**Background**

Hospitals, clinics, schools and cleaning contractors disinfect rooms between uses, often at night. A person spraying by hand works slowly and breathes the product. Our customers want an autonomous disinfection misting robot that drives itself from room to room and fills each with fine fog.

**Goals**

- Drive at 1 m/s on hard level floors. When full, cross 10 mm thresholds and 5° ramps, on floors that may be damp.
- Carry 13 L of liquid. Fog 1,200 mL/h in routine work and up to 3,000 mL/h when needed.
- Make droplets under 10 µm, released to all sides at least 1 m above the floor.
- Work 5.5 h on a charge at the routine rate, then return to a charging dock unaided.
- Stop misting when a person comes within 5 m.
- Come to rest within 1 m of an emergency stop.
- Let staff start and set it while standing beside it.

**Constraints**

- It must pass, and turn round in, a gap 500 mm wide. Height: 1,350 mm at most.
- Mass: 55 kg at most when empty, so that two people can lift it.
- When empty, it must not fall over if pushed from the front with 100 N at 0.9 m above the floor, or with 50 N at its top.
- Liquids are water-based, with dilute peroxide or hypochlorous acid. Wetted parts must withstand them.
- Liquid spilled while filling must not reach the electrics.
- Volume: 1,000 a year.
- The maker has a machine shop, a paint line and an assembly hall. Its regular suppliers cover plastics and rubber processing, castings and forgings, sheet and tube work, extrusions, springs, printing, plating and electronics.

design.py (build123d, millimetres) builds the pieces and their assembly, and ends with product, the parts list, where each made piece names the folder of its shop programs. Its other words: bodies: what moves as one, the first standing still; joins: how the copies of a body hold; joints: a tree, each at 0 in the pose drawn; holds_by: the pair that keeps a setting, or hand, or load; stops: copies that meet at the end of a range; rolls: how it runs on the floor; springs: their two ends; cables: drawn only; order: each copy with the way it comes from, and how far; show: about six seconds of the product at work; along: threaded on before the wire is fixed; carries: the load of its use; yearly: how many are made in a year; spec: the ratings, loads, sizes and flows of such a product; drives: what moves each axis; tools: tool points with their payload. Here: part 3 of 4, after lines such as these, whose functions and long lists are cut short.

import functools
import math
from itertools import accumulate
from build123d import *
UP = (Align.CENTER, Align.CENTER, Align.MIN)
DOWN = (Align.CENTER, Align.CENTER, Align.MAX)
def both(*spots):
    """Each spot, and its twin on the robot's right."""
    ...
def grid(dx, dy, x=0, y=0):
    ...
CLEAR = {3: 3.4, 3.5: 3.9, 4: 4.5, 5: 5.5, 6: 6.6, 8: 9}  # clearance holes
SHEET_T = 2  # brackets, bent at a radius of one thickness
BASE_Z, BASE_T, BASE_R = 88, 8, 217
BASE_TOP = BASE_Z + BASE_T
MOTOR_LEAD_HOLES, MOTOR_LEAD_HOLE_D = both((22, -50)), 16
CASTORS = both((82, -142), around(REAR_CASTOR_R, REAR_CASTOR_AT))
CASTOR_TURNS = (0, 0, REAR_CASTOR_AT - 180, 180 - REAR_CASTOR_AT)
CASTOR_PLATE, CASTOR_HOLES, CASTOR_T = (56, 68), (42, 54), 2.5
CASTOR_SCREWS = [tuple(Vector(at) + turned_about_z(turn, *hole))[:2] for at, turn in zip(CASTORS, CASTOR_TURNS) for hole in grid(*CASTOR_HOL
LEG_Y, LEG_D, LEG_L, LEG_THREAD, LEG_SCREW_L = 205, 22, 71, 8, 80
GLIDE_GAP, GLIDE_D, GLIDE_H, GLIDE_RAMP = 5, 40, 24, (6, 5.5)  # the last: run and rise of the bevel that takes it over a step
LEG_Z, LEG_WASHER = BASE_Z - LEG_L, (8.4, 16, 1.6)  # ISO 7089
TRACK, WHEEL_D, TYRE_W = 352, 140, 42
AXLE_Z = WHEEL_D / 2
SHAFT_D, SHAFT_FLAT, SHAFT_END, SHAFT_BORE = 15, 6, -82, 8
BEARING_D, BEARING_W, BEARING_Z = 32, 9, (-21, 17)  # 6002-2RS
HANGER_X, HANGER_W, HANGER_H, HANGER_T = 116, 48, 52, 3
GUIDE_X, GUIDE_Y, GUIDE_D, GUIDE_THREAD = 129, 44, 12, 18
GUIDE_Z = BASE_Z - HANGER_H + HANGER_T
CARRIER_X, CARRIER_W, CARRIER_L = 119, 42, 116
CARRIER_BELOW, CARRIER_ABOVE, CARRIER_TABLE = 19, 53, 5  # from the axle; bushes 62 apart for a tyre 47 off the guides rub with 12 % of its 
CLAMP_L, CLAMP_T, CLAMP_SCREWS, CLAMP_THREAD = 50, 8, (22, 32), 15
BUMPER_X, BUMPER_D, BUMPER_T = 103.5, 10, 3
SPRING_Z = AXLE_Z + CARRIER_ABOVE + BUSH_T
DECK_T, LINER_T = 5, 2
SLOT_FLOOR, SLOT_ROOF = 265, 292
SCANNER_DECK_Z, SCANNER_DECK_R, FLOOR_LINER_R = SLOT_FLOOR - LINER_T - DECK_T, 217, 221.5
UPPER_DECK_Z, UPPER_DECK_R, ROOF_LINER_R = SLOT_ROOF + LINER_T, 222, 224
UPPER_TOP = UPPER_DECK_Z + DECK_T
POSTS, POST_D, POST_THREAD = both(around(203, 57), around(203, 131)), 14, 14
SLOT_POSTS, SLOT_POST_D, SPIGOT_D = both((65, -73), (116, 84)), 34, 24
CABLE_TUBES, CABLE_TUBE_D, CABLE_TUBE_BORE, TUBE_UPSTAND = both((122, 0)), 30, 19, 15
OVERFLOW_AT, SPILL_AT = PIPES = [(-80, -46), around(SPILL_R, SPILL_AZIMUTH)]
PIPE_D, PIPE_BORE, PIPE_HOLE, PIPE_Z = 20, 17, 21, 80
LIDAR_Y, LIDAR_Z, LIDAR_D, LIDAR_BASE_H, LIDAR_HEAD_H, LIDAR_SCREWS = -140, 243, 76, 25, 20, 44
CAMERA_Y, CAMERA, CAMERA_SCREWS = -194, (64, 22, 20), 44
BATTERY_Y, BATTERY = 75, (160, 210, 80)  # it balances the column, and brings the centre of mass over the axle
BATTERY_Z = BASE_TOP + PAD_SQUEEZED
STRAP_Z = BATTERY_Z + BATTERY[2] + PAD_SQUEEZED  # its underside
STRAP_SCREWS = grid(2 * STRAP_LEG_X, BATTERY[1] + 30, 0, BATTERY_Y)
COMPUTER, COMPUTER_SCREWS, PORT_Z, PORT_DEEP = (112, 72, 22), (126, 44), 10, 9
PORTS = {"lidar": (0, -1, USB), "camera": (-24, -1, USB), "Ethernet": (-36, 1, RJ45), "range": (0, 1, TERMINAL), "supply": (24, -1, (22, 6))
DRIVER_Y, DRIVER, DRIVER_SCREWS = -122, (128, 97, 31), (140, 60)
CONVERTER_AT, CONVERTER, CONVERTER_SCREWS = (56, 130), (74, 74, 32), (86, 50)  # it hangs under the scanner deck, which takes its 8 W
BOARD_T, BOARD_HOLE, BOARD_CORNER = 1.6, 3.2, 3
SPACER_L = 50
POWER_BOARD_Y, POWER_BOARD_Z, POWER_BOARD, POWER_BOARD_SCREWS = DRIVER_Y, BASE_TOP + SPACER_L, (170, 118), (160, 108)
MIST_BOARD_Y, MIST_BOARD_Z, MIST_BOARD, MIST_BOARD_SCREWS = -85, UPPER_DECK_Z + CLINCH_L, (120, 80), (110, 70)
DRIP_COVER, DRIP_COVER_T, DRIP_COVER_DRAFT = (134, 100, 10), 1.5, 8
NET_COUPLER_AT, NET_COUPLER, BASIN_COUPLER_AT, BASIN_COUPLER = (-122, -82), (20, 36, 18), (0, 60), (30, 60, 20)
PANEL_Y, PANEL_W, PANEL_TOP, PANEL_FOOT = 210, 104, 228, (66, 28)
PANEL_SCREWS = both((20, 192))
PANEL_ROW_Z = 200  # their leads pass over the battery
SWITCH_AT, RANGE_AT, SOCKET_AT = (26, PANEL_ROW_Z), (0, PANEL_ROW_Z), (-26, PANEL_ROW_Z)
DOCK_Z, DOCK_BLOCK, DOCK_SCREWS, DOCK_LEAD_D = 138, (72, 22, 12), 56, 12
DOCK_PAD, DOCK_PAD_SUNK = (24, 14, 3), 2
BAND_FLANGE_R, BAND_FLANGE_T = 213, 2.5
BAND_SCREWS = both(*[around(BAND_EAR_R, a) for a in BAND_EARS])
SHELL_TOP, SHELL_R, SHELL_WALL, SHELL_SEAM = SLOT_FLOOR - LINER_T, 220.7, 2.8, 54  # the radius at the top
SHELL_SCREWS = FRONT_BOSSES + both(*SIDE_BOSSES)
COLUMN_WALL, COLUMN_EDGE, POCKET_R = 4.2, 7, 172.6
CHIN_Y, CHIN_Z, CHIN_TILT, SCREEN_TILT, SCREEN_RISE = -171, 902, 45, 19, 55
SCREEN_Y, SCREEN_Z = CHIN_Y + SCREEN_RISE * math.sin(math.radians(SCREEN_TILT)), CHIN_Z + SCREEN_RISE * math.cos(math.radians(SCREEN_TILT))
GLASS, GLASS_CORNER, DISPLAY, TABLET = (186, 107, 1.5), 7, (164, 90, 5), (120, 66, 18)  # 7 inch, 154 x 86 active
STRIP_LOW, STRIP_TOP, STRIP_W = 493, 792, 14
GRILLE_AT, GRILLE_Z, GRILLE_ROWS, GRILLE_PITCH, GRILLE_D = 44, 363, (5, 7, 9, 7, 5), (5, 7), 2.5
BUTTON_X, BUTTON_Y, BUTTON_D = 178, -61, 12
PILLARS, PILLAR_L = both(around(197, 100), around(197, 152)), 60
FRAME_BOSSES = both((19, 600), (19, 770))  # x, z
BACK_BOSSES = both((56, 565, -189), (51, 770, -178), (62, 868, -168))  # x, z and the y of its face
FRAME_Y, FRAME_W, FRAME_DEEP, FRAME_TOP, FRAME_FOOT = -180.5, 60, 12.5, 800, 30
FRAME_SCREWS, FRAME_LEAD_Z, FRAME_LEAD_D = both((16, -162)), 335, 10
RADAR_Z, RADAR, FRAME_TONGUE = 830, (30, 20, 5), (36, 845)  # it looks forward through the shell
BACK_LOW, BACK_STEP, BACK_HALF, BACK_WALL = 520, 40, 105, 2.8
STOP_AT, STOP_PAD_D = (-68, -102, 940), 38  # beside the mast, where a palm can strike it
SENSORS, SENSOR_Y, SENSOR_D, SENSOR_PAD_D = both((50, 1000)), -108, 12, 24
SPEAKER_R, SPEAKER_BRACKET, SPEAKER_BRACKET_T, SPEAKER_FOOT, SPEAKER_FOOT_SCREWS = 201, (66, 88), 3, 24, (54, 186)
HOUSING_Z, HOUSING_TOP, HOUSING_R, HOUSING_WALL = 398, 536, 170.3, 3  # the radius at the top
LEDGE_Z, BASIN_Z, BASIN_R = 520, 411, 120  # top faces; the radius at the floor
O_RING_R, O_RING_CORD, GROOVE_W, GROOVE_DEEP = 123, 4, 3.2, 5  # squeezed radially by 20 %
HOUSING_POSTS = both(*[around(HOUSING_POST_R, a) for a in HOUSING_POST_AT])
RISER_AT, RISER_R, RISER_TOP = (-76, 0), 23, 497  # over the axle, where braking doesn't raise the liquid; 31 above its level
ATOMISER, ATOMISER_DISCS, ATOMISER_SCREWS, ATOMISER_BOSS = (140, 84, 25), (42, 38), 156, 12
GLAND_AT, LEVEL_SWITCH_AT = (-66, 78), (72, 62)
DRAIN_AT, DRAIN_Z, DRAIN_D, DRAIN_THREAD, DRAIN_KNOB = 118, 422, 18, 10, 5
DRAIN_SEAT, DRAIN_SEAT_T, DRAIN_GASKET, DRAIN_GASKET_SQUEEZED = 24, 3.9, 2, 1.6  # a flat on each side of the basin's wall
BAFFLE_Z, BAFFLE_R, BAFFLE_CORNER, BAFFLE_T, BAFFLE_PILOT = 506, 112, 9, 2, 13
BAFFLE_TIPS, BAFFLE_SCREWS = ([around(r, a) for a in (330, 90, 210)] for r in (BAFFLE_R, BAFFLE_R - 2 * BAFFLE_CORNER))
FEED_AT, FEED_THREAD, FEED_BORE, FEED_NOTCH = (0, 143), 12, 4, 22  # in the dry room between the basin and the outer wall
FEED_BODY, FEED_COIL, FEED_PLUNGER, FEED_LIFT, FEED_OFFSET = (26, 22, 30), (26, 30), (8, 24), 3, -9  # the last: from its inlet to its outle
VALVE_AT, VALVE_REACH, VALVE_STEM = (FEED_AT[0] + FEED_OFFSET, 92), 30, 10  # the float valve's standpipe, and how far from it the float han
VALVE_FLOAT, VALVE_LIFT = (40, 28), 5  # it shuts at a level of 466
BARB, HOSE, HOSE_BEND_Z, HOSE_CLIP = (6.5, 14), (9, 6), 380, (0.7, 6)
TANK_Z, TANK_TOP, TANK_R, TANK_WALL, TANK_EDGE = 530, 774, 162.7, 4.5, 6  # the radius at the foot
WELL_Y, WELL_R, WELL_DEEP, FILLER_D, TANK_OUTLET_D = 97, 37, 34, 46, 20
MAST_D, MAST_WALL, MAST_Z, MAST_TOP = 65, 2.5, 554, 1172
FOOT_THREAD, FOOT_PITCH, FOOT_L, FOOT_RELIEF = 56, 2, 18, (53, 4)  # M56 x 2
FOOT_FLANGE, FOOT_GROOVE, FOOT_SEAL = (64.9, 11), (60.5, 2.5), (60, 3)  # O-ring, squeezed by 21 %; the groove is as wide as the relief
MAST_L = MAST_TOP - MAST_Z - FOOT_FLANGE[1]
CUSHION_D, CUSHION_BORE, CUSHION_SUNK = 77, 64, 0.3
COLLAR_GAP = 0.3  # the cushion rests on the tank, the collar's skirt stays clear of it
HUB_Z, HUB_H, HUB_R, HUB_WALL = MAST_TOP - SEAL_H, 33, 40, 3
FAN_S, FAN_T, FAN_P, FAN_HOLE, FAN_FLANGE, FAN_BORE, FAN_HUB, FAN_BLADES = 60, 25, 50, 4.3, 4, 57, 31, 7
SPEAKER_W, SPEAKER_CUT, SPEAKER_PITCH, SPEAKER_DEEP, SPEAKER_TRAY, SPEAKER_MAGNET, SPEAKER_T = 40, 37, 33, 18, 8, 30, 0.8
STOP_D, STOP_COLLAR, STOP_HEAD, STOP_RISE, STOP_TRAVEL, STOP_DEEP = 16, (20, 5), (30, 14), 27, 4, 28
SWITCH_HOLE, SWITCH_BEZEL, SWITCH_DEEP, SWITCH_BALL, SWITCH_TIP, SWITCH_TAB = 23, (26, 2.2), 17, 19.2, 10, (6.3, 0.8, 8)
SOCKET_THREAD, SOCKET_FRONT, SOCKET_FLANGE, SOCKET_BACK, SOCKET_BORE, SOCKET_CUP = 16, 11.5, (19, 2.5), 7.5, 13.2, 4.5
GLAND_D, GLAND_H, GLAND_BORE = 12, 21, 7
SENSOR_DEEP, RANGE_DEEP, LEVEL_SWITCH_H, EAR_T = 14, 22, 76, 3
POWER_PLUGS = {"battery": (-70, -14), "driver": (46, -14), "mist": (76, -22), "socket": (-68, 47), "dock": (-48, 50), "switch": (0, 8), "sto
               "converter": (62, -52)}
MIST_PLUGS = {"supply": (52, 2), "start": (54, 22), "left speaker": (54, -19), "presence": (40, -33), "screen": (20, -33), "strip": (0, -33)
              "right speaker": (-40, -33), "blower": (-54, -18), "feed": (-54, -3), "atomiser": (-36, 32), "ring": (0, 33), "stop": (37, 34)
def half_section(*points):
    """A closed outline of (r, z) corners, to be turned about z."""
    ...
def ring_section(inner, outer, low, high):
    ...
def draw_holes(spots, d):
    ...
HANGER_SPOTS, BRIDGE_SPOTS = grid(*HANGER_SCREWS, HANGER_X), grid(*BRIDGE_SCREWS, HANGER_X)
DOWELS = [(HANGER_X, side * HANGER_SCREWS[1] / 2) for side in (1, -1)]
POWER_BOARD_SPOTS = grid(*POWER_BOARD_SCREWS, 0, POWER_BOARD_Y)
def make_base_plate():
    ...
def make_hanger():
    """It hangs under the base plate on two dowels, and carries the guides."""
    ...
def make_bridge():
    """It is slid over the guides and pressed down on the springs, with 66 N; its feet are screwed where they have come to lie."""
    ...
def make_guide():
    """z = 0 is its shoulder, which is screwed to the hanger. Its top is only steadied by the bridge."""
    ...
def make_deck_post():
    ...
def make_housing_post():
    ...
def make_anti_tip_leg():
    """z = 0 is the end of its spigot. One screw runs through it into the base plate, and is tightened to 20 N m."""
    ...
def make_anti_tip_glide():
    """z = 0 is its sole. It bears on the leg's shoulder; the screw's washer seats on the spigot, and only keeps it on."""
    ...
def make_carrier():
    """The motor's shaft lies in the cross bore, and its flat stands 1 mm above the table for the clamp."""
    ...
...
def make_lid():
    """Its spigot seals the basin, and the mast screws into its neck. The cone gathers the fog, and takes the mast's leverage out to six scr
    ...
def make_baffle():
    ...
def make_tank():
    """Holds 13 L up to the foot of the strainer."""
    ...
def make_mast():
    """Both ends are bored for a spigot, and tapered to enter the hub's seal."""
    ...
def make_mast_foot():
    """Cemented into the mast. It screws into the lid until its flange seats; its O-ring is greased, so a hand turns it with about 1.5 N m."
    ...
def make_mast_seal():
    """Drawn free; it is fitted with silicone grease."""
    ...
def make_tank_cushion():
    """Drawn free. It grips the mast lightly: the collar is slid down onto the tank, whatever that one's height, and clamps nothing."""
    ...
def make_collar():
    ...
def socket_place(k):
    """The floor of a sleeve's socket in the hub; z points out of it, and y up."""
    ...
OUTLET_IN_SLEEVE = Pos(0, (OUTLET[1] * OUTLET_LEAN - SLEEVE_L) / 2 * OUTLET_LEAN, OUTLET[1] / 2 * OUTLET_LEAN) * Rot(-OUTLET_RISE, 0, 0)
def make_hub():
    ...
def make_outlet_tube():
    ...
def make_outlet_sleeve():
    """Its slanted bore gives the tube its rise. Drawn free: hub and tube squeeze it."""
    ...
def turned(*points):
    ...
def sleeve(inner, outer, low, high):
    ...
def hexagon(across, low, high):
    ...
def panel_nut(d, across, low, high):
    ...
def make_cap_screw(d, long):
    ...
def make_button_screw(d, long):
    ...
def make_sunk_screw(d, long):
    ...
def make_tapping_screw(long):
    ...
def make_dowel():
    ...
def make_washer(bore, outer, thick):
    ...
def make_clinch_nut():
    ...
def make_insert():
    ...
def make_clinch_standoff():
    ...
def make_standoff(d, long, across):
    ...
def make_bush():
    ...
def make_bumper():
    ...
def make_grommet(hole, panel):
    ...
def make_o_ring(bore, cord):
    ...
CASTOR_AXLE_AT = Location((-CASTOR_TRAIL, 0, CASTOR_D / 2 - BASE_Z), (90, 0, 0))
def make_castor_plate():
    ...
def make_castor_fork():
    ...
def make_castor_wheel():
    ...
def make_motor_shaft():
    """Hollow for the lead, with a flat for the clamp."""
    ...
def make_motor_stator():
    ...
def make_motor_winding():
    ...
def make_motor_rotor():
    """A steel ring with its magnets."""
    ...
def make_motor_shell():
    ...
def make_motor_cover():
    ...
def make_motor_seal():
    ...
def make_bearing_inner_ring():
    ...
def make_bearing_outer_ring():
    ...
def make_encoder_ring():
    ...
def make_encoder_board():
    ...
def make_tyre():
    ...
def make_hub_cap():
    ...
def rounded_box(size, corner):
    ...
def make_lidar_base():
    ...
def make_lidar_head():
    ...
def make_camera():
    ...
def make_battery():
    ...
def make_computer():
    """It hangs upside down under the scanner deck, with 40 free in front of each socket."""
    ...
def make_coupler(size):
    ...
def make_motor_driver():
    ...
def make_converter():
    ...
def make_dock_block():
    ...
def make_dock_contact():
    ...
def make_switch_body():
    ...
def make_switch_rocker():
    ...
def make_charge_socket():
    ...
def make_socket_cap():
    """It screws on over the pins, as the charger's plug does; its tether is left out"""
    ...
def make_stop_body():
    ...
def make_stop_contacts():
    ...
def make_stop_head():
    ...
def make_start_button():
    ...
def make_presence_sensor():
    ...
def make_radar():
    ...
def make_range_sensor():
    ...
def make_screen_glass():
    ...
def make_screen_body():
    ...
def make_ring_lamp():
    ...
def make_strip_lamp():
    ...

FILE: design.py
def make_speaker():
    a, r = SPEAKER_CUT / 2 - 1.5, SPEAKER_MAGNET / 2
    with BuildPart() as speaker:
        with BuildSketch():
            RectangleRounded(SPEAKER_W, SPEAKER_W, 3.4)
            Circle(a, mode=Mode.SUBTRACT)
            draw_holes(grid(SPEAKER_PITCH, SPEAKER_PITCH), 3.2)
        extrude(amount=SPEAKER_T)
        revolve(half_section((0, -SPEAKER_DEEP), (r, -SPEAKER_DEEP), (r, -SPEAKER_TRAY), (a - 0.5, -SPEAKER_TRAY), (a + 0.9, 0), (a + 0.9, 2), (a - 2, 2.2), (5.5, -4.5), (3, -3), (0, -2.5)), Axis.Z)
    return speaker.part


def make_blower_frame():
    with BuildPart() as frame:
        with BuildSketch(Plane.XY, Plane.XY.offset(FAN_T - FAN_FLANGE)):
            RectangleRounded(FAN_S, FAN_S, 4.2)
            draw_holes(grid(FAN_P, FAN_P), FAN_HOLE)
        extrude(amount=FAN_FLANGE)
        Cylinder(FAN_S / 2 - 0.2, FAN_T, align=UP)
        Hole(FAN_BORE / 2)
        Cylinder(FAN_HUB / 2, 3, align=UP)
        with PolarLocations((FAN_BORE + FAN_HUB) / 4, 3, -90):
            Box((FAN_BORE - FAN_HUB) / 2 + 1.5, 3.8, 3, align=UP)
    return frame.part


def make_blower_rotor():
    low, high, tip = 3.4, FAN_T - 0.5, FAN_BORE / 2 - 0.8
    with BuildPart() as rotor:
        with PolarLocations((tip + FAN_HUB / 2) / 2 - 1, FAN_BLADES), Locations(Location((0, 0, (low + high) / 2), (55, 0, 0))):
            Box(tip - FAN_HUB / 2 + 4, 17, 0.9)
        Cylinder(tip, FAN_T, align=UP, mode=Mode.INTERSECT)
        with Locations((0, 0, low)):
            Cylinder(FAN_HUB / 2, high - low, align=UP)
    return rotor.part


def make_atomiser():
    with BuildPart() as atomiser:
        add(rounded_box(ATOMISER, 8))
        with BuildSketch(Plane.XY.offset(ATOMISER_BOSS)):
            SlotCenterToCenter(ATOMISER_SCREWS, 14)
            draw_holes(both((ATOMISER_SCREWS / 2, 0)), CLEAR[3.5])
        extrude(amount=3)
        with Locations((0, 0, ATOMISER[2])), GridLocations(*ATOMISER_DISCS, 3, 2):
            Cylinder(14, 1.5, align=UP)
            Cylinder(10, 8, mode=Mode.SUBTRACT)  # 20 mm piezo discs
    return atomiser.part


def make_gland():
    r, bore = GLAND_D / 2, GLAND_BORE / 2
    with BuildPart() as gland:
        add([hexagon(15, 0, 5), hexagon(15, 6, 13.5)])
        revolve(half_section((0, -8), (r, -8), (r, 6), (7.2, 6), (7.2, 16), (4.7, GLAND_H), (0, GLAND_H)), Axis.Z)
        Hole(bore)
    return gland.part


def make_level_switch():
    with BuildPart() as switch:
        add(hexagon(16, 0, 4))
        revolve(half_section((0, -10), (5, -10), (5, 4), (4, 4), (4, LEVEL_SWITCH_H), (0, LEVEL_SWITCH_H)), Axis.Z)
        with Locations((0, 0, 41), (0, 0, 65)):  # its floats: too low, too high
            Cylinder(12, 14)
    return switch.part


PROBE_R, PROBE_HEX, PROBE_TOP = 4.95, (17, 6), TANK_Z + 4 - LEDGE_Z
FEED_AXIS, FEED_SEAT = Pos(0, 0, -FEED_BODY[2] / 2) * Rot(0, 90, 0), -4  # the plunger's line, and the seat along it
NOZZLE_Z, VALVE_ARM_Z, VALVE_THREAD_L, VALVE_PAD = 67, 82, 10, (12, 3)  # from the basin's floor
FLOAT_TOP = NOZZLE_Z - VALVE_LIFT - 1
FLOAT_LOW = FLOAT_TOP - VALVE_FLOAT[1]


def hose_barb():
    """It points down from z = 0."""
    r, long = BARB[0] / 2, BARB[1]
    return turned((0, 0), (r, 0), (r, 3 - long), (r - 0.6, -long), (0, -long))


def make_probe():
    """It opens the tank's outlet, and is the nut that holds the solenoid valve to the housing's ledge. It is screwed off to rinse its gauze."""
    across, high = PROBE_HEX
    with BuildPart() as probe:
        add(hexagon(across, 0, high))
        revolve(half_section((0, high), (PROBE_R, high), (PROBE_R, PROBE_TOP - 1), (PROBE_R - 1, PROBE_TOP), (0, PROBE_TOP)), Axis.Z)
        Cylinder(FEED_THREAD / 2, high - 1, align=UP, mode=Mode.SUBTRACT)
        Hole(FEED_BORE / 2, depth=2 * PROBE_TOP)
    return probe.part


def make_feed_valve():
    """z = 0 is its shoulder under the ledge. The spring that shuts the plunger is not drawn."""
    long, wide, high = FEED_BODY
    with BuildPart() as body:
        with Locations((0, 0, -high)):
            add(rounded_box(FEED_BODY, 3))
        Cylinder(FEED_THREAD / 2, HOUSING_WALL + PROBE_HEX[1] - 1, align=UP)
        with Locations((FEED_OFFSET, 0, -high)):
            add(hose_barb())
        with Locations(FEED_AXIS * Pos(0, 0, FEED_SEAT)):
            Cylinder(FEED_PLUNGER[0] / 2 + FEED_BORE, -2 * FEED_SEAT, align=UP, mode=Mode.SUBTRACT)
            Cylinder(FEED_PLUNGER[0] / 2 + 0.05, long, align=UP, mode=Mode.SUBTRACT)
            Cylinder(FEED_BORE / 2, FEED_SEAT - FEED_OFFSET + FEED_BORE / 2 + 0.2, align=DOWN, mode=Mode.SUBTRACT)
        for x, align in ((0, UP), (FEED_OFFSET, DOWN)):
            with Locations((x, 0, -high / 2)):
                Cylinder(FEED_BORE / 2 - 0.1, high + BARB[1], align=align, mode=Mode.SUBTRACT)
    return body.part


def make_feed_coil():
    (d, long), start = FEED_COIL, FEED_BODY[0] / 2
    with BuildPart() as coil:
        with Locations(FEED_AXIS * Pos(0, 0, start)):
            Cylinder(d / 2, long, align=UP)
            Cylinder(FEED_PLUNGER[0] / 2 + 0.05, FEED_SEAT + FEED_PLUNGER[1] + FEED_LIFT - start, align=UP, mode=Mode.SUBTRACT)
    return coil.part


def make_feed_plunger():
    with BuildPart() as plunger:
        with Locations(FEED_AXIS * Pos(0, 0, FEED_SEAT)):
            Cylinder(FEED_PLUNGER[0] / 2, FEED_PLUNGER[1], align=UP)
    return plunger.part


HOSE_ENDS = (FEED_AT[1] - VALVE_AT[1], LEDGE_Z - HOUSING_WALL - FEED_BODY[2]), (0, BASIN_Z - VALVE_THREAD_L)  # y from the float valve, z


def make_feed_hose():
    """Drawn free: the barbs stretch it."""
    (far, high), (near, low) = HOSE_ENDS
    with BuildPart() as hose:
        with BuildLine(Plane.YZ):
            Line((near, low), (near, HOSE_BEND_Z))
            ThreePointArc((near, HOSE_BEND_Z), (far / 2, HOSE_BEND_Z - far / 2), (far, HOSE_BEND_Z))
            Line((far, HOSE_BEND_Z), (far, high))
        with BuildSketch(Plane.XY.offset(low)):
            Circle(HOSE[0] / 2)
            Circle(HOSE[1] / 2, mode=Mode.SUBTRACT)
        sweep()
    return hose.part


def make_hose_clip():
    (thick, wide), r = HOSE_CLIP, HOSE[0] / 2 - 0.2
    with BuildPart() as clip:
        revolve(ring_section(r, r + thick, 0, wide), Axis.Z)
        with Locations(*[(r + 0.3, y, 0) for y in (1.5, -1.5)]):  # its ears
            Box(4, thick, wide, align=(Align.MIN, Align.CENTER, Align.MIN))
    return clip.part


def make_valve_body():
    """The origin is on the basin's floor, under the float. That rises in the cage and presses its pad on the nozzle's lip: 0.04 N hold the full tank back, and it has 0.23 N."""
    r, bore, cage, roof, floor = VALVE_STEM / 2, FEED_BORE / 2, VALVE_FLOAT[0] / 2 + 0.3, NOZZLE_Z + 7, FLOAT_LOW - 2
    with BuildPart() as body:
        revolve(half_section((0, NOZZLE_Z), (bore + 0.6, NOZZLE_Z), (r, NOZZLE_Z + 4), (r, roof), (cage, roof), (cage, FLOAT_LOW), (12, FLOAT_LOW), (12, floor), (cage + 2, floor),
                             (cage + 2, roof + 2), (r, roof + 2), (r, VALVE_ARM_Z + r), (0, VALVE_ARM_Z + r)), Axis.Z)
        with Locations((0, 0, FLOAT_LOW + 3)), PolarLocations(cage, 4, 45):
            Box(8, 16, roof - FLOAT_LOW - 6, align=UP, mode=Mode.SUBTRACT)
        with Locations((-VALVE_REACH, 0, -VALVE_THREAD_L)):
            Cylinder(r, VALVE_THREAD_L + VALVE_ARM_Z + r, align=UP)
            add([hose_barb(), hexagon(15, VALVE_THREAD_L, VALVE_THREAD_L + 4)])
        with Locations(Pos(0, 0, VALVE_ARM_Z) * Rot(0, -90, 0)):
            Cylinder(r - 1, VALVE_REACH, align=UP)
            Cylinder(bore - 0.1, VALVE_REACH, align=UP, mode=Mode.SUBTRACT)
        with Locations(*[(x, 0, VALVE_ARM_Z + bore) for x in (0, -VALVE_REACH)]):
            Cylinder(bore, VALVE_ARM_Z + bore + VALVE_THREAD_L + BARB[1], align=DOWN, mode=Mode.SUBTRACT)
    return body.part

def make_valve_pad():
    r, thick = VALVE_PAD[0] / 2, VALVE_PAD[1]
    return turned((0, FLOAT_TOP + 1 - thick), (r, FLOAT_TOP + 1 - thick), (r, FLOAT_TOP + 1), (0, FLOAT_TOP + 1))


def make_valve_float():
    with BuildPart() as body:
        with Locations((0, 0, FLOAT_LOW)):
            Cylinder(VALVE_FLOAT[0] / 2, VALVE_FLOAT[1], align=UP)
        add(make_valve_pad(), mode=Mode.SUBTRACT)
    return body.part


def make_tank_outlet():
    socket, r = PROBE_R + 0.05, TANK_OUTLET_D / 2
    with BuildPart() as outlet:
        revolve(half_section((socket + 2, -3), (r + 3, -3), (r + 3, 0), (r, 0), (r, TANK_WALL), (7, TANK_WALL), (7, 16), (0, 16), (0, 14), (socket, 14), (socket, -1)), Axis.Z)
        with Locations((0, 0, TANK_WALL + 3)):
            Cylinder(2.5, TANK_OUTLET_D, rotation=(0, 90, 0), mode=Mode.SUBTRACT)
    return outlet.part


def make_duckbill():
    """z = 0 is the end of the overflow's spout. It lets liquid out, and keeps the fog in."""
    bore, wall, long = SPOUT_R - 0.4, 1.2, 18
    with BuildPart() as duckbill:
        for r, lip, mode in ((bore + wall, wall + 0.1, Mode.ADD), (bore, 0.1, Mode.SUBTRACT)):
            with BuildPart(mode=mode):
                with BuildSketch(Plane.YZ):
                    Polygon((lip, -long), (r + 0.5, -1), (r + 0.5, 8), (-r - 0.5, 8), (-r - 0.5, -1), (-lip, -long), align=None)
                extrude(amount=2 * r, both=True)
                Cylinder(r, 2 * long, mode=Mode.INTERSECT)
    return duckbill.part


FILLER_NECK, FILLER_H, STRAINER_L, FILLER_GRIP = 52, 19, 18, (50, 6, 10)


def make_filler_neck():
    r = FILLER_D / 2
    with BuildPart() as neck:
        revolve(half_section((0, -STRAINER_L), (r - 3, -STRAINER_L), (r, -TANK_WALL), (r, 0), (r + 8, 0), (r + 8, 3), (FILLER_NECK / 2, 3), (FILLER_NECK / 2, FILLER_H), (r - 1.5, FILLER_H),
                             (r - 1.5, -TANK_WALL), (r - 4.5, 1.5 - STRAINER_L), (0, 1.5 - STRAINER_L)), Axis.Z)
        with Locations((0, 0, -STRAINER_L)), GridLocations(4, 0, 7, 1):
            Box(1.5, 22, 4, mode=Mode.SUBTRACT)
    return neck.part


def make_filler_cap():
    r = FILLER_NECK / 2
    with BuildPart() as cap:
        revolve(half_section((r, 6), (r + 3, 6), (r + 3, FILLER_H + 2), (r + 2, FILLER_H + 3), (0, FILLER_H + 3), (0, FILLER_H), (r, FILLER_H)), Axis.Z)
        with Locations((0, 0, 6)), PolarLocations(r + 3, 12):
            Box(2, 2.5, FILLER_H - 5, align=UP)
        with Locations((0, 0, FILLER_H + 3)):
            Box(*FILLER_GRIP, align=UP)
    return cap.part


DRAIN_END = DRAIN_HOLES[0][0] + DRAIN_KNOB


def make_drain_cock():
    """z = 0 is its seat on the outside of the basin."""
    neck, shoulder = DRAIN_THREAD / 2, DRAIN_GASKET_SQUEEZED
    with BuildPart() as cock:
        revolve(half_section((0, -9), (neck, -9), (neck, shoulder), (DRAIN_D / 2, shoulder), (DRAIN_D / 2, shoulder + 2), (6, shoulder + 2), (6, DRAIN_END - 2), (0, DRAIN_END - 2)), Axis.Z)
        add(hexagon(15, shoulder + 2, shoulder + 12))
        with Locations((0, 0, DRAIN_END - DRAIN_KNOB)):
            Cylinder(3, 2 * DRAIN_END, align=DOWN, mode=Mode.SUBTRACT)
    return cock.part


def make_drain_gasket():
    """Drawn free."""
    return sleeve(DRAIN_THREAD / 2, DRAIN_D / 2, 0, DRAIN_GASKET)


def make_drain_knob():
    r, low = DRAIN_D / 2, DRAIN_END - 2 * DRAIN_KNOB
    return turned((6, low), (r, low), (r, DRAIN_END - 1), (r - 1, DRAIN_END), (3, DRAIN_END), (3, DRAIN_END - 2), (6, DRAIN_END - 2))


# ---- Places

FLIP = Rot(180, 0, 0)
SIDES = (Rot(0, 0, 0), Rot(0, 0, 180))  # left, right: the right drive is the left one turned round
WHEELS = [side * Pos(TRACK / 2, 0, AXLE_Z) * Rot(0, 90, 0) * Rot(0, 0, 90) for side in SIDES]
CASTOR_PLACES = [Pos(x, y, BASE_Z) * Rot(0, 0, 90) for x, y in CASTORS]
GUIDES = [(GUIDE_X, GUIDE_Y), (GUIDE_X, -GUIDE_Y)]
SCREEN = Pos(0, SCREEN_Y, SCREEN_Z) * Rot(90 - SCREEN_TILT, 0, 0)
STOP = facing(*STOP_AT)
SWITCH = facing(SWITCH_AT[0], PANEL_Y, SWITCH_AT[1])
SOCKET = facing(SOCKET_AT[0], PANEL_Y - SHEET_T, SOCKET_AT[1])
SPEAKERS = [radial(a, SPEAKER_R, GRILLE_Z) for a in (GRILLE_AT, -GRILLE_AT)]
BLOWER = Pos(*RISER_AT, HOUSING_Z) * FLIP
RANGE = facing(RANGE_AT[0], PANEL_Y, RANGE_AT[1])
HUB = Pos(0, 0, HUB_Z) * Rot(0, 0, 45)
SLEEVES = [HUB * socket_place(k) for k in range(4)]
OUTLETS = [place * OUTLET_IN_SLEEVE for place in SLEEVES]
DRIP_Z = MIST_BOARD_Z + BOARD_T + SPACER_L
CLAMP_Z = AXLE_Z + SHAFT_FLAT
FEED = Pos(*FEED_AT, LEDGE_Z - HOUSING_WALL)
VALVE = Pos(VALVE_AT[0] + VALVE_REACH, VALVE_AT[1], BASIN_Z)


def stand(spots, z, piece):
    return [Pos(x, y, z) * piece for x, y in spots]


def hang(spots, z, piece):
    return [Pos(x, y, z) * FLIP * piece for x, y in spots]


def each(places, piece):
    return [place * piece for place in places]


def drives(places):
    return [side * place for side in SIDES for place in places]


def on_drives(spots, z, turn=Rot(0, 0, 0)):
    return drives([Pos(x, y, z) * turn for x, y in spots])


if __name__ == "__main__":
    m3x6, m4x6, m4x8, m5x14 = make_button_screw(3, 6), make_button_screw(4, 6), make_button_screw(4, 8), make_button_screw(5, 14)
    m6x16, tapping13, insert, spacer = make_cap_screw(6, 16), make_tapping_screw(13), make_insert(), make_standoff(3, SPACER_L, 5.5)
    m6x10 = make_button_screw(6, 10)
    bearings = [wheel * Pos(0, 0, z) for wheel in WHEELS for z in BEARING_Z]
    assembly = Compound(children=[
        Pos(0, 0, BASE_Z) * make_base_plate(),  # Base plate-1
        *each([place * Rot(0, 0, turn) for place, turn in zip(CASTOR_PLACES, CASTOR_TURNS)], make_castor_plate()),  # Castor plate
        *each(CASTOR_PLACES, make_castor_fork()),  # Castor fork
        *each([place * CASTOR_AXLE_AT for place in CASTOR_PLACES], make_castor_wheel()),  # Castor wheel
        *hang(CASTOR_SCREWS, BASE_Z - CASTOR_T, m6x10),  # Castor screw
        Pos(0, LEG_Y, LEG_Z) * make_anti_tip_leg(),  # Anti-tip leg-1
        Pos(0, LEG_Y, GLIDE_GAP) * make_anti_tip_glide(),  # Anti-tip glide-1
        Pos(0, LEG_Y, LEG_Z) * FLIP * make_washer(*LEG_WASHER),  # Anti-tip washer-1
        Pos(0, LEG_Y, LEG_Z - LEG_WASHER[2]) * FLIP * make_cap_screw(LEG_THREAD, LEG_SCREW_L),  # Anti-tip screw-1
        *each(on_drives(DOWELS, BASE_Z - HANGER_T), make_dowel()),  # Hanger dowel
        *each(drives([Pos(HANGER_X, 0, BASE_Z) * FLIP]), make_hanger()),  # Hanger
        *each(on_drives(HANGER_SPOTS, BASE_Z - HANGER_T, FLIP), m6x10),  # Hanger bolt
        *each(drives([Pos(HANGER_X, 0, BASE_TOP)]), make_bridge()),  # Bridge
        *each(on_drives(BRIDGE_SPOTS, BASE_TOP + HANGER_T), m6x10),  # Bridge screw
        *each(on_drives(GUIDES, GUIDE_Z), make_guide()),  # Guide
        *each(on_drives(GUIDES, BASE_Z - HANGER_H, FLIP), make_button_screw(6, 16)),  # Guide screw
        *each(on_drives(GUIDES, GUIDE_Z), make_stop_washer()),  # Stop washer
        *each(on_drives(GUIDES, SPRING_Z), make_spring()),  # Spring
        *each(drives([Pos(CARRIER_X, 0, AXLE_Z)]), make_carrier()),  # Carrier
        *each(on_drives(GUIDES, AXLE_Z + CARRIER_ABOVE) + on_drives(GUIDES, AXLE_Z - CARRIER_BELOW, FLIP), make_bush()),  # Bush
        *each(on_drives([(BUMPER_X, y) for x, y in GUIDES], AXLE_Z + CARRIER_TABLE, FLIP), make_bumper()),  # Bumper
        *each(drives([Pos(CARRIER_X, 0, CLAMP_Z)]), make_shaft_clamp()),  # Shaft clamp
        *each(on_drives(grid(*CLAMP_SCREWS, CARRIER_X), CLAMP_Z + CLAMP_T), make_cap_screw(6, 20)),  # Clamp screw
        *each(WHEELS, make_motor_shaft()),  # Motor shaft
        *each(WHEELS, make_motor_stator()),  # Motor stator
        *each(WHEELS, make_motor_winding()),  # Motor winding
        *each(WHEELS, make_encoder_board()),  # Encoder board
        *each(bearings, make_bearing_inner_ring()),  # Wheel bearing inner ring
        *each(bearings, make_bearing_outer_ring()),  # Wheel bearing outer ring
        *each(WHEELS, make_motor_rotor()),  # Motor rotor
        *each(WHEELS, make_motor_shell()),  # Motor shell
        *each(WHEELS, make_motor_cover()),  # Motor cover
        *each(WHEELS, make_motor_seal()),  # Motor seal
        *each(WHEELS, make_encoder_ring()),  # Encoder ring
        *each(WHEELS, make_tyre()),  # Tyre
        *each(WHEELS, make_hub_cap()),  # Hub cap
        *stand(MOTOR_LEAD_HOLES, BASE_Z, make_grommet(MOTOR_LEAD_HOLE_D, BASE_T)),  # Grommet
        make_band(),  # Band-1
        *stand(BAND_SCREWS, BASE_TOP + BAND_FLANGE_T, m4x8),  # Band screw
        *stand(POSTS, BASE_TOP, make_deck_post()),  # Deck post
        *hang(POSTS, BASE_Z, make_cap_screw(5, 20)),  # Post screw
        *stand([(0, BATTERY_Y)], BASE_TOP, pad := make_battery_pad()),  # Battery pad
        *hang([(0, BATTERY_Y)], STRAP_Z, pad),  # Battery pad
        Pos(0, BATTERY_Y, BATTERY_Z) * make_battery(),  # Battery-1
        Pos(0, BATTERY_Y, STRAP_Z) * make_battery_strap(),  # Battery strap-1
        *stand(STRAP_SCREWS, BASE_TOP + SHEET_T, make_clinch_nut()),  # Strap nut
        *hang(STRAP_SCREWS, BASE_Z, make_button_screw(4, 16)),  # Strap screw
        Pos(0, 0, SCANNER_DECK_Z) * FLIP * make_computer(),  # Computer-1
        *hang(COMPUTER_SPOTS, SCANNER_DECK_Z - EAR_T, m3x6),  # Computer screw
        Pos(*CONVERTER_AT, SCANNER_DECK_Z) * FLIP * make_converter(),  # Converter-1
        *hang(CONVERTER_SPOTS, SCANNER_DECK_Z - EAR_T, m3x6),  # Converter screw
        *stand(POWER_BOARD_SPOTS, BASE_TOP, spacer),  # Spacer
        *stand(MIST_BOARD_SPOTS, UPPER_DECK_Z, make_clinch_standoff()),  # Clinch standoff
        Pos(0, POWER_BOARD_Y, POWER_BOARD_Z) * make_power_board(),  # Power board-1
        *stand(POWER_BOARD_SPOTS, POWER_BOARD_Z + BOARD_T, m3x6),  # Board screw
        Pos(0, DRIVER_Y, BASE_TOP) * make_motor_driver(),  # Motor driver-1
        *stand(grid(*DRIVER_SCREWS, 0, DRIVER_Y), BASE_TOP + EAR_T, m4x8),  # Driver screw
        Pos(0, PANEL_Y, BASE_TOP) * make_service_panel(),  # Service panel-1
        *stand(PANEL_SCREWS, BASE_TOP + SHEET_T, m4x8),  # Panel screw
        SWITCH * make_switch_body(),  # Main switch-1
        SWITCH * make_switch_rocker(),  # Main switch rocker-1
        SOCKET * make_charge_socket(),  # Charge socket-1
        SOCKET * panel_nut(SOCKET_THREAD, 18, SHEET_T, SHEET_T + 2),  # Charge socket nut-1
        SOCKET * make_socket_cap(),  # Charge socket cap-1
        RANGE * make_range_sensor(),  # Range sensor-1
        RANGE * panel_nut(SENSOR_D, 14, -SHEET_T - 3, -SHEET_T),  # Range sensor nut-1
        facing(0, PANEL_Y, DOCK_Z) * make_dock_block(),  # Dock block-1
        *each([facing(x, PANEL_Y + DOCK_BLOCK[2] - DOCK_PAD_SUNK, z) for x, z in both((DOCK_BLOCK[0] / 4, DOCK_Z))], make_dock_contact()),  # Dock contact
        *each([facing(x, PANEL_Y - SHEET_T, z) * FLIP for x, z in both((DOCK_SCREWS / 2, DOCK_Z))], m4x8),  # Dock screw
        make_front_shell(),  # Front shell-1
        make_left_shell(),  # Left shell-1
        make_right_shell(),  # Right shell-1
        make_front_window(),  # Front window-1
        *each([Rot(0, 0, side * SHELL_SEAM) for side in (1, -1)], make_side_panel()),  # Side panel
        *stand(SHELL_SCREWS, SCANNER_DECK_Z, insert),  # Shell insert
        *stand(SHELL_SCREWS, SCANNER_DECK_Z + DECK_T, make_sunk_screw(4, 12)),  # Shell screw
        Pos(0, 0, SCANNER_DECK_Z) * make_scanner_deck(),  # Scanner deck-1
        *stand(POSTS, SCANNER_DECK_Z + DECK_T, m5x14),  # Deck screw
        Pos(0, LIDAR_Y, LIDAR_Z) * make_lidar_cradle(),  # Lidar cradle-1
        *hang(CRADLE_SPOTS, SCANNER_DECK_Z - SHEET_T, m4x6),  # Cradle screw
        Pos(0, LIDAR_Y, LIDAR_Z) * make_lidar_base(),  # Lidar base-1
        Pos(0, LIDAR_Y, LIDAR_Z) * make_lidar_head(),  # Lidar head-1
        *hang(grid(LIDAR_SCREWS, LIDAR_SCREWS, 0, LIDAR_Y), LIDAR_Z - SHEET_T, m3x6),  # Lidar screw
        Pos(0, CAMERA_Y, LIDAR_Z - SHEET_T - CAMERA[2]) * make_camera(),  # Camera-1
        *stand(both((CAMERA_SCREWS / 2, CAMERA_Y)), LIDAR_Z, m3x6),  # Camera screw
        Pos(0, 0, SLOT_FLOOR - LINER_T) * make_floor_liner(),  # Floor liner-1
        *stand(SLOT_POSTS, SLOT_FLOOR, make_slot_post()),  # Slot post
        *hang(SLOT_POSTS, SCANNER_DECK_Z, m6x16),  # Slot post screw
        *stand(SLOT_POSTS, UPPER_TOP, m6x16),  # Slot post screw
        *stand(CABLE_TUBES, SLOT_FLOOR, make_cable_tube()),  # Cable tube
        Pos(0, 0, SLOT_ROOF) * make_roof_liner(),  # Roof liner-1
        Pos(0, 0, UPPER_DECK_Z) * make_upper_deck(),  # Upper deck-1
        Pos(*OVERFLOW_AT, PIPE_Z) * make_overflow_pipe(),  # Overflow pipe-1
        Pos(*SPILL_AT, PIPE_Z) * make_spill_pipe(),  # Spill pipe-1
        Pos(*RISER_AT, UPPER_TOP) * make_air_duct(),  # Air duct-1
        Pos(*RISER_AT, UPPER_TOP) * make_air_filter(),  # Air filter-1
        Pos(*NET_COUPLER_AT, UPPER_TOP) * make_coupler(NET_COUPLER),  # Ethernet coupler-1
        Pos(*BASIN_COUPLER_AT, UPPER_TOP) * make_coupler(BASIN_COUPLER),  # Basin coupler-1
        make_light_ring(),  # Light ring-1
        Pos(0, 0, UPPER_TOP) * make_ring_lamp(),  # Ring lamp-1
        Pos(0, MIST_BOARD_Y, MIST_BOARD_Z) * make_mist_board(),  # Mist board-1
        *stand(MIST_BOARD_SPOTS, MIST_BOARD_Z + BOARD_T, spacer),  # Spacer
        Pos(0, MIST_BOARD_Y, DRIP_Z) * make_drip_cover(),  # Drip cover-1
        *stand(MIST_BOARD_SPOTS, DRIP_Z + DRIP_COVER_T, m3x6),  # Drip cover screw
        *each([Rot(0, 0, a) * Pos(0, -SPEAKER_R, UPPER_TOP) for a in (GRILLE_AT, -GRILLE_AT)], make_speaker_bracket()),  # Speaker bracket
        *stand(SPEAKER_BRACKET_SCREWS, UPPER_TOP + SPEAKER_BRACKET_T, m4x8),  # Speaker bracket screw
        *each(SPEAKERS, make_speaker()),  # Speaker
        *each([place * Pos(x, y, SPEAKER_T) for place in SPEAKERS for x, y in grid(SPEAKER_PITCH, SPEAKER_PITCH)], make_button_screw(3, 4)),  # Speaker screw
        *stand(HOUSING_POSTS, UPPER_TOP, make_housing_post()),  # Housing post
        *hang(HOUSING_POSTS, UPPER_DECK_Z, m5x14),  # Housing post screw
        make_column_shell(),  # Column shell-1
        *hang(PILLARS, UPPER_TOP + PILLAR_L, insert),  # Column insert
        *hang(PILLARS, UPPER_TOP + PILLAR_L, make_standoff(4, PILLAR_L, 7)),  # Pillar
        *hang(PILLARS, UPPER_DECK_Z, make_button_screw(4, 12)),  # Pillar screw
        make_strip_lens(),  # Strip lens-1
        Pos(0, FRAME_Y, UPPER_TOP) * make_column_frame(),  # Column frame-1
        facing(0, FRAME_FRONT, FRAME_LEAD_Z) * make_grommet(FRAME_LEAD_D, SHEET_T),  # Frame grommet-1
        radial(0, -FRAME_FRONT, (STRIP_LOW + STRIP_TOP) / 2) * make_strip_lamp(),  # Strip lamp-1
        radial(0, -FRAME_FRONT, RADAR_Z) * make_radar(),  # Presence radar-1
        *each([facing(x, FRAME_Y, z) for x, z in FRAME_BOSSES], tapping13),  # Frame screw
        *stand(FRAME_SCREWS, UPPER_TOP + SHEET_T, m4x6),  # Frame foot screw
        SCREEN * make_screen_glass(),  # Screen glass-1
        SCREEN * make_screen_body(),  # Screen body-1
        BUTTON * make_start_button(),  # Start button-1
        BUTTON * panel_nut(BUTTON_D, 14, -COLUMN_WALL - 3, -COLUMN_WALL),  # Start button nut-1
        make_back_cover(),  # Back cover-1
        *each([facing(x, y + BACK_WALL, z) for x, z, y in BACK_BOSSES], tapping13),  # Back cover screw
        STOP * make_stop_body(),  # Stop button-1
        STOP * make_stop_head(),  # Stop button head-1
        STOP * panel_nut(STOP_D, 19, -BACK_WALL - 4, -BACK_WALL),  # Stop button nut-1
        STOP * make_stop_contacts(),  # Stop button contacts-1
        *each(sensors := [facing(x, SENSOR_Y, z) for x, z in SENSORS], make_presence_sensor()),  # Presence sensor
        *each(sensors, panel_nut(SENSOR_D, 14, -BACK_WALL - 3, -BACK_WALL)),  # Presence sensor nut
        make_housing(),  # Housing-1
        Pos(0, 0, BASIN_Z) * Rot(0, 0, 90) * make_atomiser(),  # Atomiser-1
        *stand(ATOMISER_SPOTS, BASIN_Z + ATOMISER_BOSS + 3, tapping13),  # Atomiser screw
        Pos(*GLAND_AT, BASIN_Z) * make_gland(),  # Gland-1
        Pos(*GLAND_AT, FLOOR_LOW) * panel_nut(GLAND_D, 18, -5, 0),  # Gland nut-1
        Pos(*LEVEL_SWITCH_AT, BASIN_Z) * make_level_switch(),  # Level switch-1
        Pos(*LEVEL_SWITCH_AT, FLOOR_LOW) * panel_nut(10, 14, -5, 0),  # Level switch nut-1
        BLOWER * make_blower_frame(),  # Blower frame-1
        BLOWER * make_blower_rotor(),  # Blower rotor-1
        *hang(BLOWER_SPOTS, HOUSING_Z - FAN_T, make_tapping_screw(32)),  # Blower screw
        DRAIN * make_drain_cock(),  # Drain cock-1
        DRAIN * make_drain_gasket(),  # Drain cock gasket-1
        DRAIN * make_drain_knob(),  # Drain cock knob-1
        DRAIN * panel_nut(DRAIN_THREAD, 13, -DRAIN_SEAT_T - 4, -DRAIN_SEAT_T),  # Drain cock nut-1
        Pos(*OVERFLOW_AT, HOUSING_Z) * make_duckbill(),  # Duckbill-1
        Pos(0, 0, LEDGE_Z - GROOVE_DEEP / 2) * make_o_ring(2 * O_RING_R - O_RING_CORD, O_RING_CORD),  # Basin seal-1
        make_lid(),  # Lid-1
        *stand(HOUSING_POSTS, LID_TOP, make_button_screw(5, 16)),  # Lid screw
        Pos(0, 0, BAFFLE_Z - BAFFLE_T) * make_baffle(),  # Baffle-1
        *hang(BAFFLE_SCREWS, BAFFLE_Z - BAFFLE_T, tapping13),  # Baffle screw
        VALVE * make_valve_body(),  # Float valve-1
        VALVE * make_valve_float(),  # Valve float-1
        VALVE * make_valve_pad(),  # Valve pad-1
        Pos(*VALVE_AT, FLOOR_LOW) * panel_nut(VALVE_STEM, 14, -5, 0),  # Float valve nut-1
        FEED * make_feed_valve(),  # Feed valve-1
        FEED * make_feed_coil(),  # Feed valve coil-1
        FEED * make_feed_plunger(),  # Feed valve plunger-1
        Pos(*FEED_AT, LEDGE_Z) * make_probe(),  # Probe-1
        Pos(*VALVE_AT, 0) * make_feed_hose(),  # Feed hose-1
        *each([Pos(VALVE_AT[0], VALVE_AT[1] + y, z - HOSE_CLIP[1] - 3) for y, z in HOSE_ENDS], make_hose_clip()),  # Hose clip
        make_tank(),  # Tank-1
        Pos(*FEED_AT, TANK_Z) * make_tank_outlet(),  # Tank outlet-1
        Pos(0, WELL_Y, TANK_TOP - WELL_DEEP) * make_filler_neck(),  # Filler neck-1
        Pos(0, WELL_Y, TANK_TOP - WELL_DEEP) * make_filler_cap(),  # Filler cap-1
        Pos(0, 0, MAST_TOP - MAST_L) * make_mast(),  # Mast-1
        Pos(0, 0, MAST_Z) * make_mast_foot(),  # Mast foot-1
        Pos(0, 0, MAST_Z + FOOT_GROOVE[1] + FOOT_RELIEF[1] / 2) * make_o_ring(*FOOT_SEAL),  # Foot seal-1
        Pos(0, 0, HUB_Z) * make_mast_seal(),  # Mast seal-1
        Pos(0, 0, TANK_TOP - CUSHION_SUNK) * make_tank_cushion(),  # Tank cushion-1

        Pos(0, 0, TANK_TOP + COLLAR_GAP) * make_collar(),  # Collar-1
        HUB * make_hub(),  # Hub-1
        *each(SLEEVES, make_outlet_sleeve()),  # Outlet sleeve
        *each(OUTLETS, make_outlet_tube()),  # Outlet tube
    ])


# ---- Product


def copies(name, *numbers):
    return [f"{name}-{k}" for k in numbers]


def first(name, count):
    return copies(name, *range(1, count + 1))


def put(what, way=(0, 0, 1), travel=60, **more):
    return {"put": [what] if isinstance(what, str) else what, "from": list(way), "travel": travel, **more}


def group(name, base, *steps):
    return {"group": name, "steps": [{"put": [base]}, *steps]}


def made(folder, material, finish, **more):
    return {"folder": folder, "material": material, "finish": finish, **more}


def unit(name, material, finish, grams, *threads, **more):
    return {"bought": name, "material": material, "finish": finish, "grams": grams, **({"threads": list(threads)} if threads else {}), **more}


def thread(male, d, pitch, z0, z1, x=0, y=0):
    return {"male": male, "d": d, "pitch": pitch, "from": [x, y, z0], "to": [x, y, z1]}


def lead(d, *corners, finish="black rubber", start="frame"):
    """A cable along straight runs, bent round each corner on a little over three diameters."""
    points = [Vector(*p) for p in corners]
    ways = [(b - a).normalized() for a, b in zip(points, points[1:])]
    through = [(points[0], ways[0])]
    for corner, before, after in zip(points[1:], ways, ways[1:]):
        reach = 3.3 * d * math.tan(math.radians(before.get_angle(after)) / 2)
        through += [(corner - before * reach, before), (corner + after * reach, after)]
    through.append((points[-1], ways[-1]))
    return {"d": d, "finish": finish, "through": [[start if k == 0 else "frame", [round(v, 1) for v in p], [round(v, 3) for v in way]] for k, (p, way) in enumerate(through)]}


def from_plug(plugs, board_y, board_z, name, high):
    x, y = plugs[name]
    return (x, y + board_y, board_z + BOARD_T), (x, y + board_y, high)


power = functools.partial(from_plug, POWER_PLUGS, POWER_BOARD_Y, POWER_BOARD_Z)
mist = functools.partial(from_plug, MIST_PLUGS, MIST_BOARD_Y, MIST_BOARD_Z)
spot = lambda place, *at: tuple((place * Pos(*at)).position)
BELOW, FRONT, REAR = (0, 0, -1), (0, -1, 0), (0, 1, 0)
STEEL, POWDER, WHITE, BLACK = "mild steel S235", "black paint", "white plastic", "black plastic"
MOTOR = "brushless hub motor 5.5 inch, 36 V 150 W, with 4096-line encoder, Hall sensors and thermistor"
CASTOR = "swivel castor, top plate 68 x 56, 70 x 25 polyurethane, 50 kg"
LIDAR = "360 degree lidar, 20 m, 5 V 3 W, with brushless motor"
FAN = "sealed 60 mm fan with brushless motor, 25 deep, 12 V 8 W, 84 m3/h, 300 Pa"  # 26 m3/h at 210 Pa through filter, hood and outlets
TOUCH = "7 inch touch screen with computer and wireless LAN, 12 V 8 W"
STOP_NAME = "latching emergency stop button for a 16 mm hole, 30 mm mushroom, 2 NC, 3 A"
ROCKER = "snap-in round rocker switch for a 23 mm hole, 16 A 48 V DC"
GX = "GX aviation connector, 16 mm panel socket, 2 pins, 125 V, 7 A"
DOCK = "docking contact block, two gold-plated pads, 42 V 10 A"
PUSH = "flush stainless push button M12, momentary, IP65, 2 A"
PIR = "infrared presence sensor M12, 6 m, 5 V"
TOF = "time-of-flight range sensor M12, 8 x 8 zones over 60 degrees, 4 m, 5 V 0.3 W"
GLAND = "submersible PVDF cable gland M12 with EPDM seals, for 4 to 7 mm cable"
LEVEL = "two-level float switch M10 with gasket, PP, reed contacts 0.5 A"
FLOAT = "bottom-entry float valve M10 with gasket, 6 mm barb, 4 mm seat and EPDM pad, PP"
SOLENOID = "normally closed direct-acting solenoid valve M12, 6 mm barb, 4 mm seat, 0 to 0.2 bar, PP with EPDM separating diaphragm, 12 V 4 W, IP67"
COCK = "bulkhead drain cock M10 x 1 with gasket, 6 mm bore, self-closing, opened by a hose's plug"
FILLER = "spin-weld filler neck 52 mm with strainer and vented screw cap, HDPE"
SCREWS = {  # those in steel and aluminium have a locking patch
    "ISO7380 M3x4": ["Speaker screw"],
    "ISO7380 M3x6": ["Board screw", "Lidar screw", "Camera screw", "Drip cover screw", "Computer screw", "Converter screw"],
    "ISO7380 M4x6": ["Cradle screw", "Frame foot screw"],
    "ISO7380 M4x8": ["Band screw", "Driver screw", "Panel screw", "Dock screw", "Speaker bracket screw"],
    "ISO7380 M4x12": ["Pillar screw"],
    "ISO7380 M4x16": ["Strap screw"],
    "ISO7380 M5x14": ["Deck screw", "Housing post screw"],
    "ISO7380 M5x16": ["Lid screw"],
    "ISO7380 M6x10": ["Castor screw", "Hanger bolt", "Bridge screw"],
    "ISO7380 M6x16": ["Guide screw"],
    "ISO4762 M5x20": ["Post screw"],
    "ISO4762 M6x16": ["Slot post screw"],
    "ISO4762 M6x20": ["Clamp screw"],
    "ISO4762 M8x80": ["Anti-tip screw"],
    "ISO7089 M8": ["Anti-tip washer"],
    "ISO10642 M4x12": ["Shell screw"],
    "ISO2338 5x10": ["Hanger dowel"],
    "CLINCH M4": ["Strap nut"],
    "TAPPING 3.5x13": ["Frame screw", "Back cover screw", "Atomiser screw", "Baffle screw"],
    "TAPPING 3.5x32": ["Blower screw"],
    "INSERT M4x8": ["Shell insert", "Column insert"],
    "STANDOFF M3x20": ["Clinch standoff"],
}
STAINLESS = ["Atomiser screw", "Baffle screw", "Lid screw", "Blower screw", "Slot post screw", "Drip cover screw", "Speaker bracket screw", "Speaker screw", "Frame foot screw", "Pillar screw",
             "Housing post screw"]  # wet, or where spills land
BLACKENED = ["Deck screw", "Shell screw", "Castor screw", "Hanger bolt", "Bridge screw", "Guide screw"]
SIDE_NAMES = {1: "left", 2: "right"}
MOTOR_FIXED = lambda k: [f"{n}-{k}" for n in ("Motor shaft", "Motor stator", "Motor winding", "Encoder board")] + copies("Wheel bearing inner ring", 2 * k - 1, 2 * k)
MOTOR_TURNING = lambda k: [f"{n}-{k}" for n in ("Motor shell", "Motor rotor", "Motor cover", "Motor seal", "Encoder ring", "Tyre", "Hub cap")] + copies("Wheel bearing outer ring", 2 * k - 1, 2 * k)
pair = lambda name, k, after=0: copies(name, after + 2 * k - 1, after + 2 * k)
four = lambda name, k: copies(name, *range(4 * k - 3, 4 * k + 1))
INSERTS = {"Front shell": first("Shell insert", 2), "Left shell": copies("Shell insert", 3, 5, 7), "Right shell": copies("Shell insert", 4, 6, 8), "Column shell": first("Column insert", 4)}
CASTOR_NAMES = ["front left", "front right", "rear left", "rear right"]


def drive_steps(k):
    return [
        group(f"carrier {k}", f"Carrier-{k}", put(pair("Bush", k)), put(pair("Bush", k, 4), BELOW), put(pair("Bumper", k)),
              put(MOTOR_FIXED(k) + MOTOR_TURNING(k), (3 - 2 * k, 0, 0)), put(f"Shaft clamp-{k}"), put(four("Clamp screw", k))),
        group(f"drive {k}", f"Hanger-{k}", put(pair("Guide", k)), put(pair("Guide screw", k), BELOW), put(pair("Stop washer", k), travel=150), put(f"@carrier {k}", travel=190)),
        put(pair("Hanger dowel", k), BELOW), put(f"@drive {k}", BELOW, 140), put(four("Hanger bolt", k), BELOW, 20),
        put(pair("Spring", k)), put(f"Bridge-{k}", travel=100), put(four("Bridge screw", k), travel=100)]


def port(name, y):
    """From the floor of one of the computer's sockets, straight out to y."""
    x, side, _ = PORTS[name]
    return (x, side * (COMPUTER[1] / 2 - PORT_DEEP), SCANNER_DECK_Z - PORT_Z), (x, y, SCANNER_DECK_Z - PORT_Z)


def coupler(at, size, side, straight, x=0):
    """From a coupler's front or rear face, straight out."""
    return [(at[0] + x, at[1] + side * (size[1] / 2 + out), UPPER_TOP + size[2] / 2) for out in (0, straight)]


net = functools.partial(coupler, NET_COUPLER_AT, NET_COUPLER)
basin = functools.partial(coupler, BASIN_COUPLER_AT, BASIN_COUPLER)
DRIVER_REAR, DRIVER_SIDE, DRIVER_PORTS_Z = DRIVER_Y + DRIVER[1] / 2, DRIVER[0] / 2, 116
LANE_Y, LANES, TUBE_X = -184, (33.5, 39), CABLE_TUBES[0][0]
LOOM = (335, 340, 345, 350)  # heights of the leads under the drip cover

# Supply rails
#   37 V battery, 27.2 Ah, 25 A fuse, on the power board. It charges at 42 V 5 A through a 7.5 A fuse and a blocking diode, from the socket or, once the computer
#        closes the charge relay, from the docking contacts. Socket and contacts are dead without a charger.
#   37 V drive rail, 20 A peak, behind a 200 V DC relay: motor driver (2 x 7 A peak), and the converter (6 A from a flat pack) by a 7.5 A fuse on the power board. The computer first
#        precharges the rail through 33 ohm and a PTC, which a timer on the board cuts off after 1.7 s. It locks the robot out if the rail doesn't rise, or doesn't fall after a stop.
#   36 V 6 A from the converter, whatever the pack's 31 to 42 V: atomiser (5 A), by the mist board's MOSFET.
#   37 V logic rail, 3 A fuse, behind the main switch: both 12 V converters.
#   12 V 3 A on the power board: computer, relay coils, and through the stop button the feed valve (0.33 A). The computer gives lidar, camera and range sensor 5 V 1.1 A.
#   12 V 3 A on the mist board: screen, and blower, ring lamp and strip lamp by a MOSFET each. Its 5 V 0.1 A: microcontroller, presence radar and sensors, level switch, start button.
# The stop button has two contacts, and its lead passes through two plugs on the mist board. Either contact, the computer or the main switch takes the 12 V from the driver's stop input,
# the feed valve and the atomiser's gate: mist and liquid stop at once, and the driver brakes on its ramp, in 1 s at most. Capacitors hold the drive relay for 1.5 s; then it cuts the rail.
# Each hub motor's phases, encoder, Hall sensors and thermistor share one lead to the dual driver, which the computer commands over CAN. All ramps, that of a stop too, are 1 m/s2, and on
# a slope the computer halves speed and ramps. The screen drives the speakers through the mist board. All leads are wired pin to pin, and each plug fits only its own socket, but for the speakers'.
# Three leads are plugged in the base and threaded up the cable tubes before the shells go on. They meet those of the column on the upper deck, which is open until drip cover and housing go in.
# The leads of atomiser, level switch, feed valve and blower share one plug and have a loop, so that the housing lifts clear first. The ties that hold all leads to posts and frame are left out
CABLES = [
    lead(7, *power("battery", 205), (-22, -55, 205), (-22, -55, 150), (-22, BATTERY_Y - BATTERY[1] / 2, 150), finish="red rubber"),
    lead(7, *power("driver", 205), (38, -48, 205), (38, -48, DRIVER_PORTS_Z), (38, DRIVER_REAR, DRIVER_PORTS_Z), finish="red rubber"),
    lead(7, *power("converter", 222), (62, 30, 222), (62, 65, 240), (62, CONVERTER_AT[1] - CONVERTER[1] / 2, 240), finish="red rubber"),
    lead(3, *power("enable", 185), (95, -136, 185), (95, -136, DRIVER_PORTS_Z), (DRIVER_SIDE, -136, DRIVER_PORTS_Z), finish="yellow rubber"),
    lead(5, *power("switch", 214), (SWITCH_AT[0], 100, 214), (SWITCH_AT[0], 155, PANEL_ROW_Z), spot(SWITCH, 0, 0, -SWITCH_DEEP - SWITCH_TAB[2])),
    lead(5, *power("socket", 214), (SOCKET_AT[0], 100, 214), (SOCKET_AT[0], 155, PANEL_ROW_Z), spot(SOCKET, 0, 0, -SOCKET_BACK - SOCKET_CUP)),
    lead(5, *power("dock", 223), (-48, 191, 223), (-48, 191, DOCK_Z), (0, 191, DOCK_Z), (0, PANEL_Y, DOCK_Z)),
    lead(5, *port("supply", -60), (PORTS["supply"][0], -60, 200), *power("computer", 200)[::-1]),
    *[lead(6, (side * (TRACK / 2 + SHAFT_END), 0, AXLE_Z), (x, 0, AXLE_Z), (x, y, AXLE_Z), (x, y, DRIVER_PORTS_Z), (x, DRIVER_REAR, DRIVER_PORTS_Z), start=f"{SIDE_NAMES[k]} carrier")
      for k, side, (x, y) in zip(SIDE_NAMES, (1, -1), MOTOR_LEAD_HOLES)],
    lead(4, *port("CAN", -60), (100, -108, 236), (100, -108, DRIVER_PORTS_Z), (DRIVER_SIDE, -108, DRIVER_PORTS_Z), finish="grey rubber"),
    lead(4, *port("lidar", LIDAR_Y + LIDAR_D / 2), finish="grey rubber"),
    lead(4, *port("camera", -78), (-16, -98, 231), (-16, CAMERA_Y + CAMERA[1] / 2, 231), finish="grey rubber"),
    lead(3, *port("range", 150), (RANGE_AT[0], 150, PANEL_ROW_Z), spot(RANGE, 0, 0, -RANGE_DEEP), finish="grey rubber"),
    lead(7, *power("mist", 215), (TUBE_X, -4, 198), (TUBE_X, -4, LOOM[3]), *mist("supply", LOOM[3])[::-1], finish="red rubber"),  # these three sag under their tubes, and drip there
    lead(4, *power("stop", 228), (93, 5, 212), (TUBE_X, 5, 212), (TUBE_X, 5, LOOM[1]), *mist("stop", LOOM[1])[::-1], finish="yellow rubber"),
    lead(4, *port("Ethernet", 90), (-TUBE_X, 60, 215), (-TUBE_X, 0, 215), (-TUBE_X, 0, LOOM[1]), (-TUBE_X, -28, LOOM[1]), *net(1, 36)[::-1], finish="blue rubber"),
    lead(4, *net(-1, 36), (-70, -160, 320), (-LANES[0], LANE_Y, 320), (-LANES[0], LANE_Y, 830), spot(SCREEN, -LANES[0], -TABLET[1] / 2, -11), finish="blue rubber"),
    lead(4, *mist("stop button", LOOM[1]), (-LANES[1], LANE_Y, LOOM[1]), (-LANES[1], LANE_Y, 810), (-46, -161, 888), (STOP_AT[0], -146, 912), spot(STOP, 0, 0, -STOP_DEEP - 6), finish="yellow rubber"),
    lead(5, *mist("screen", LOOM[2]), (LANES[1], LANE_Y, LOOM[2]), (LANES[1], LANE_Y, 830), spot(SCREEN, LANES[1], -TABLET[1] / 2, -11)),
    lead(3, *mist("presence", LOOM[0]), (LANES[0], LANE_Y, LOOM[0]), (LANES[0], LANE_Y, RADAR_Z), (RADAR[0] / 2, LANE_Y, RADAR_Z)),
    lead(3, (8, LANE_Y - 1, RADAR_Z + RADAR[1] / 2), (8, LANE_Y - 1, 856), (30, -160, 880), (72, -148, 915), (70, -130, 985), (SENSORS[0][0] + 2, SENSOR_Y - SENSOR_DEEP - 1.5, SENSORS[0][1])),
    lead(3, *[(x - math.copysign(2, x), SENSOR_Y - SENSOR_DEEP - 1.5, z) for x, z in SENSORS]),
    lead(3, *mist("strip", FRAME_LEAD_Z), (0, -194, FRAME_LEAD_Z), (0, -194, STRIP_LOW - 40), (0, FRAME_FRONT - 1.6, STRIP_LOW - 15), (0, FRAME_FRONT - 1.6, STRIP_LOW)),
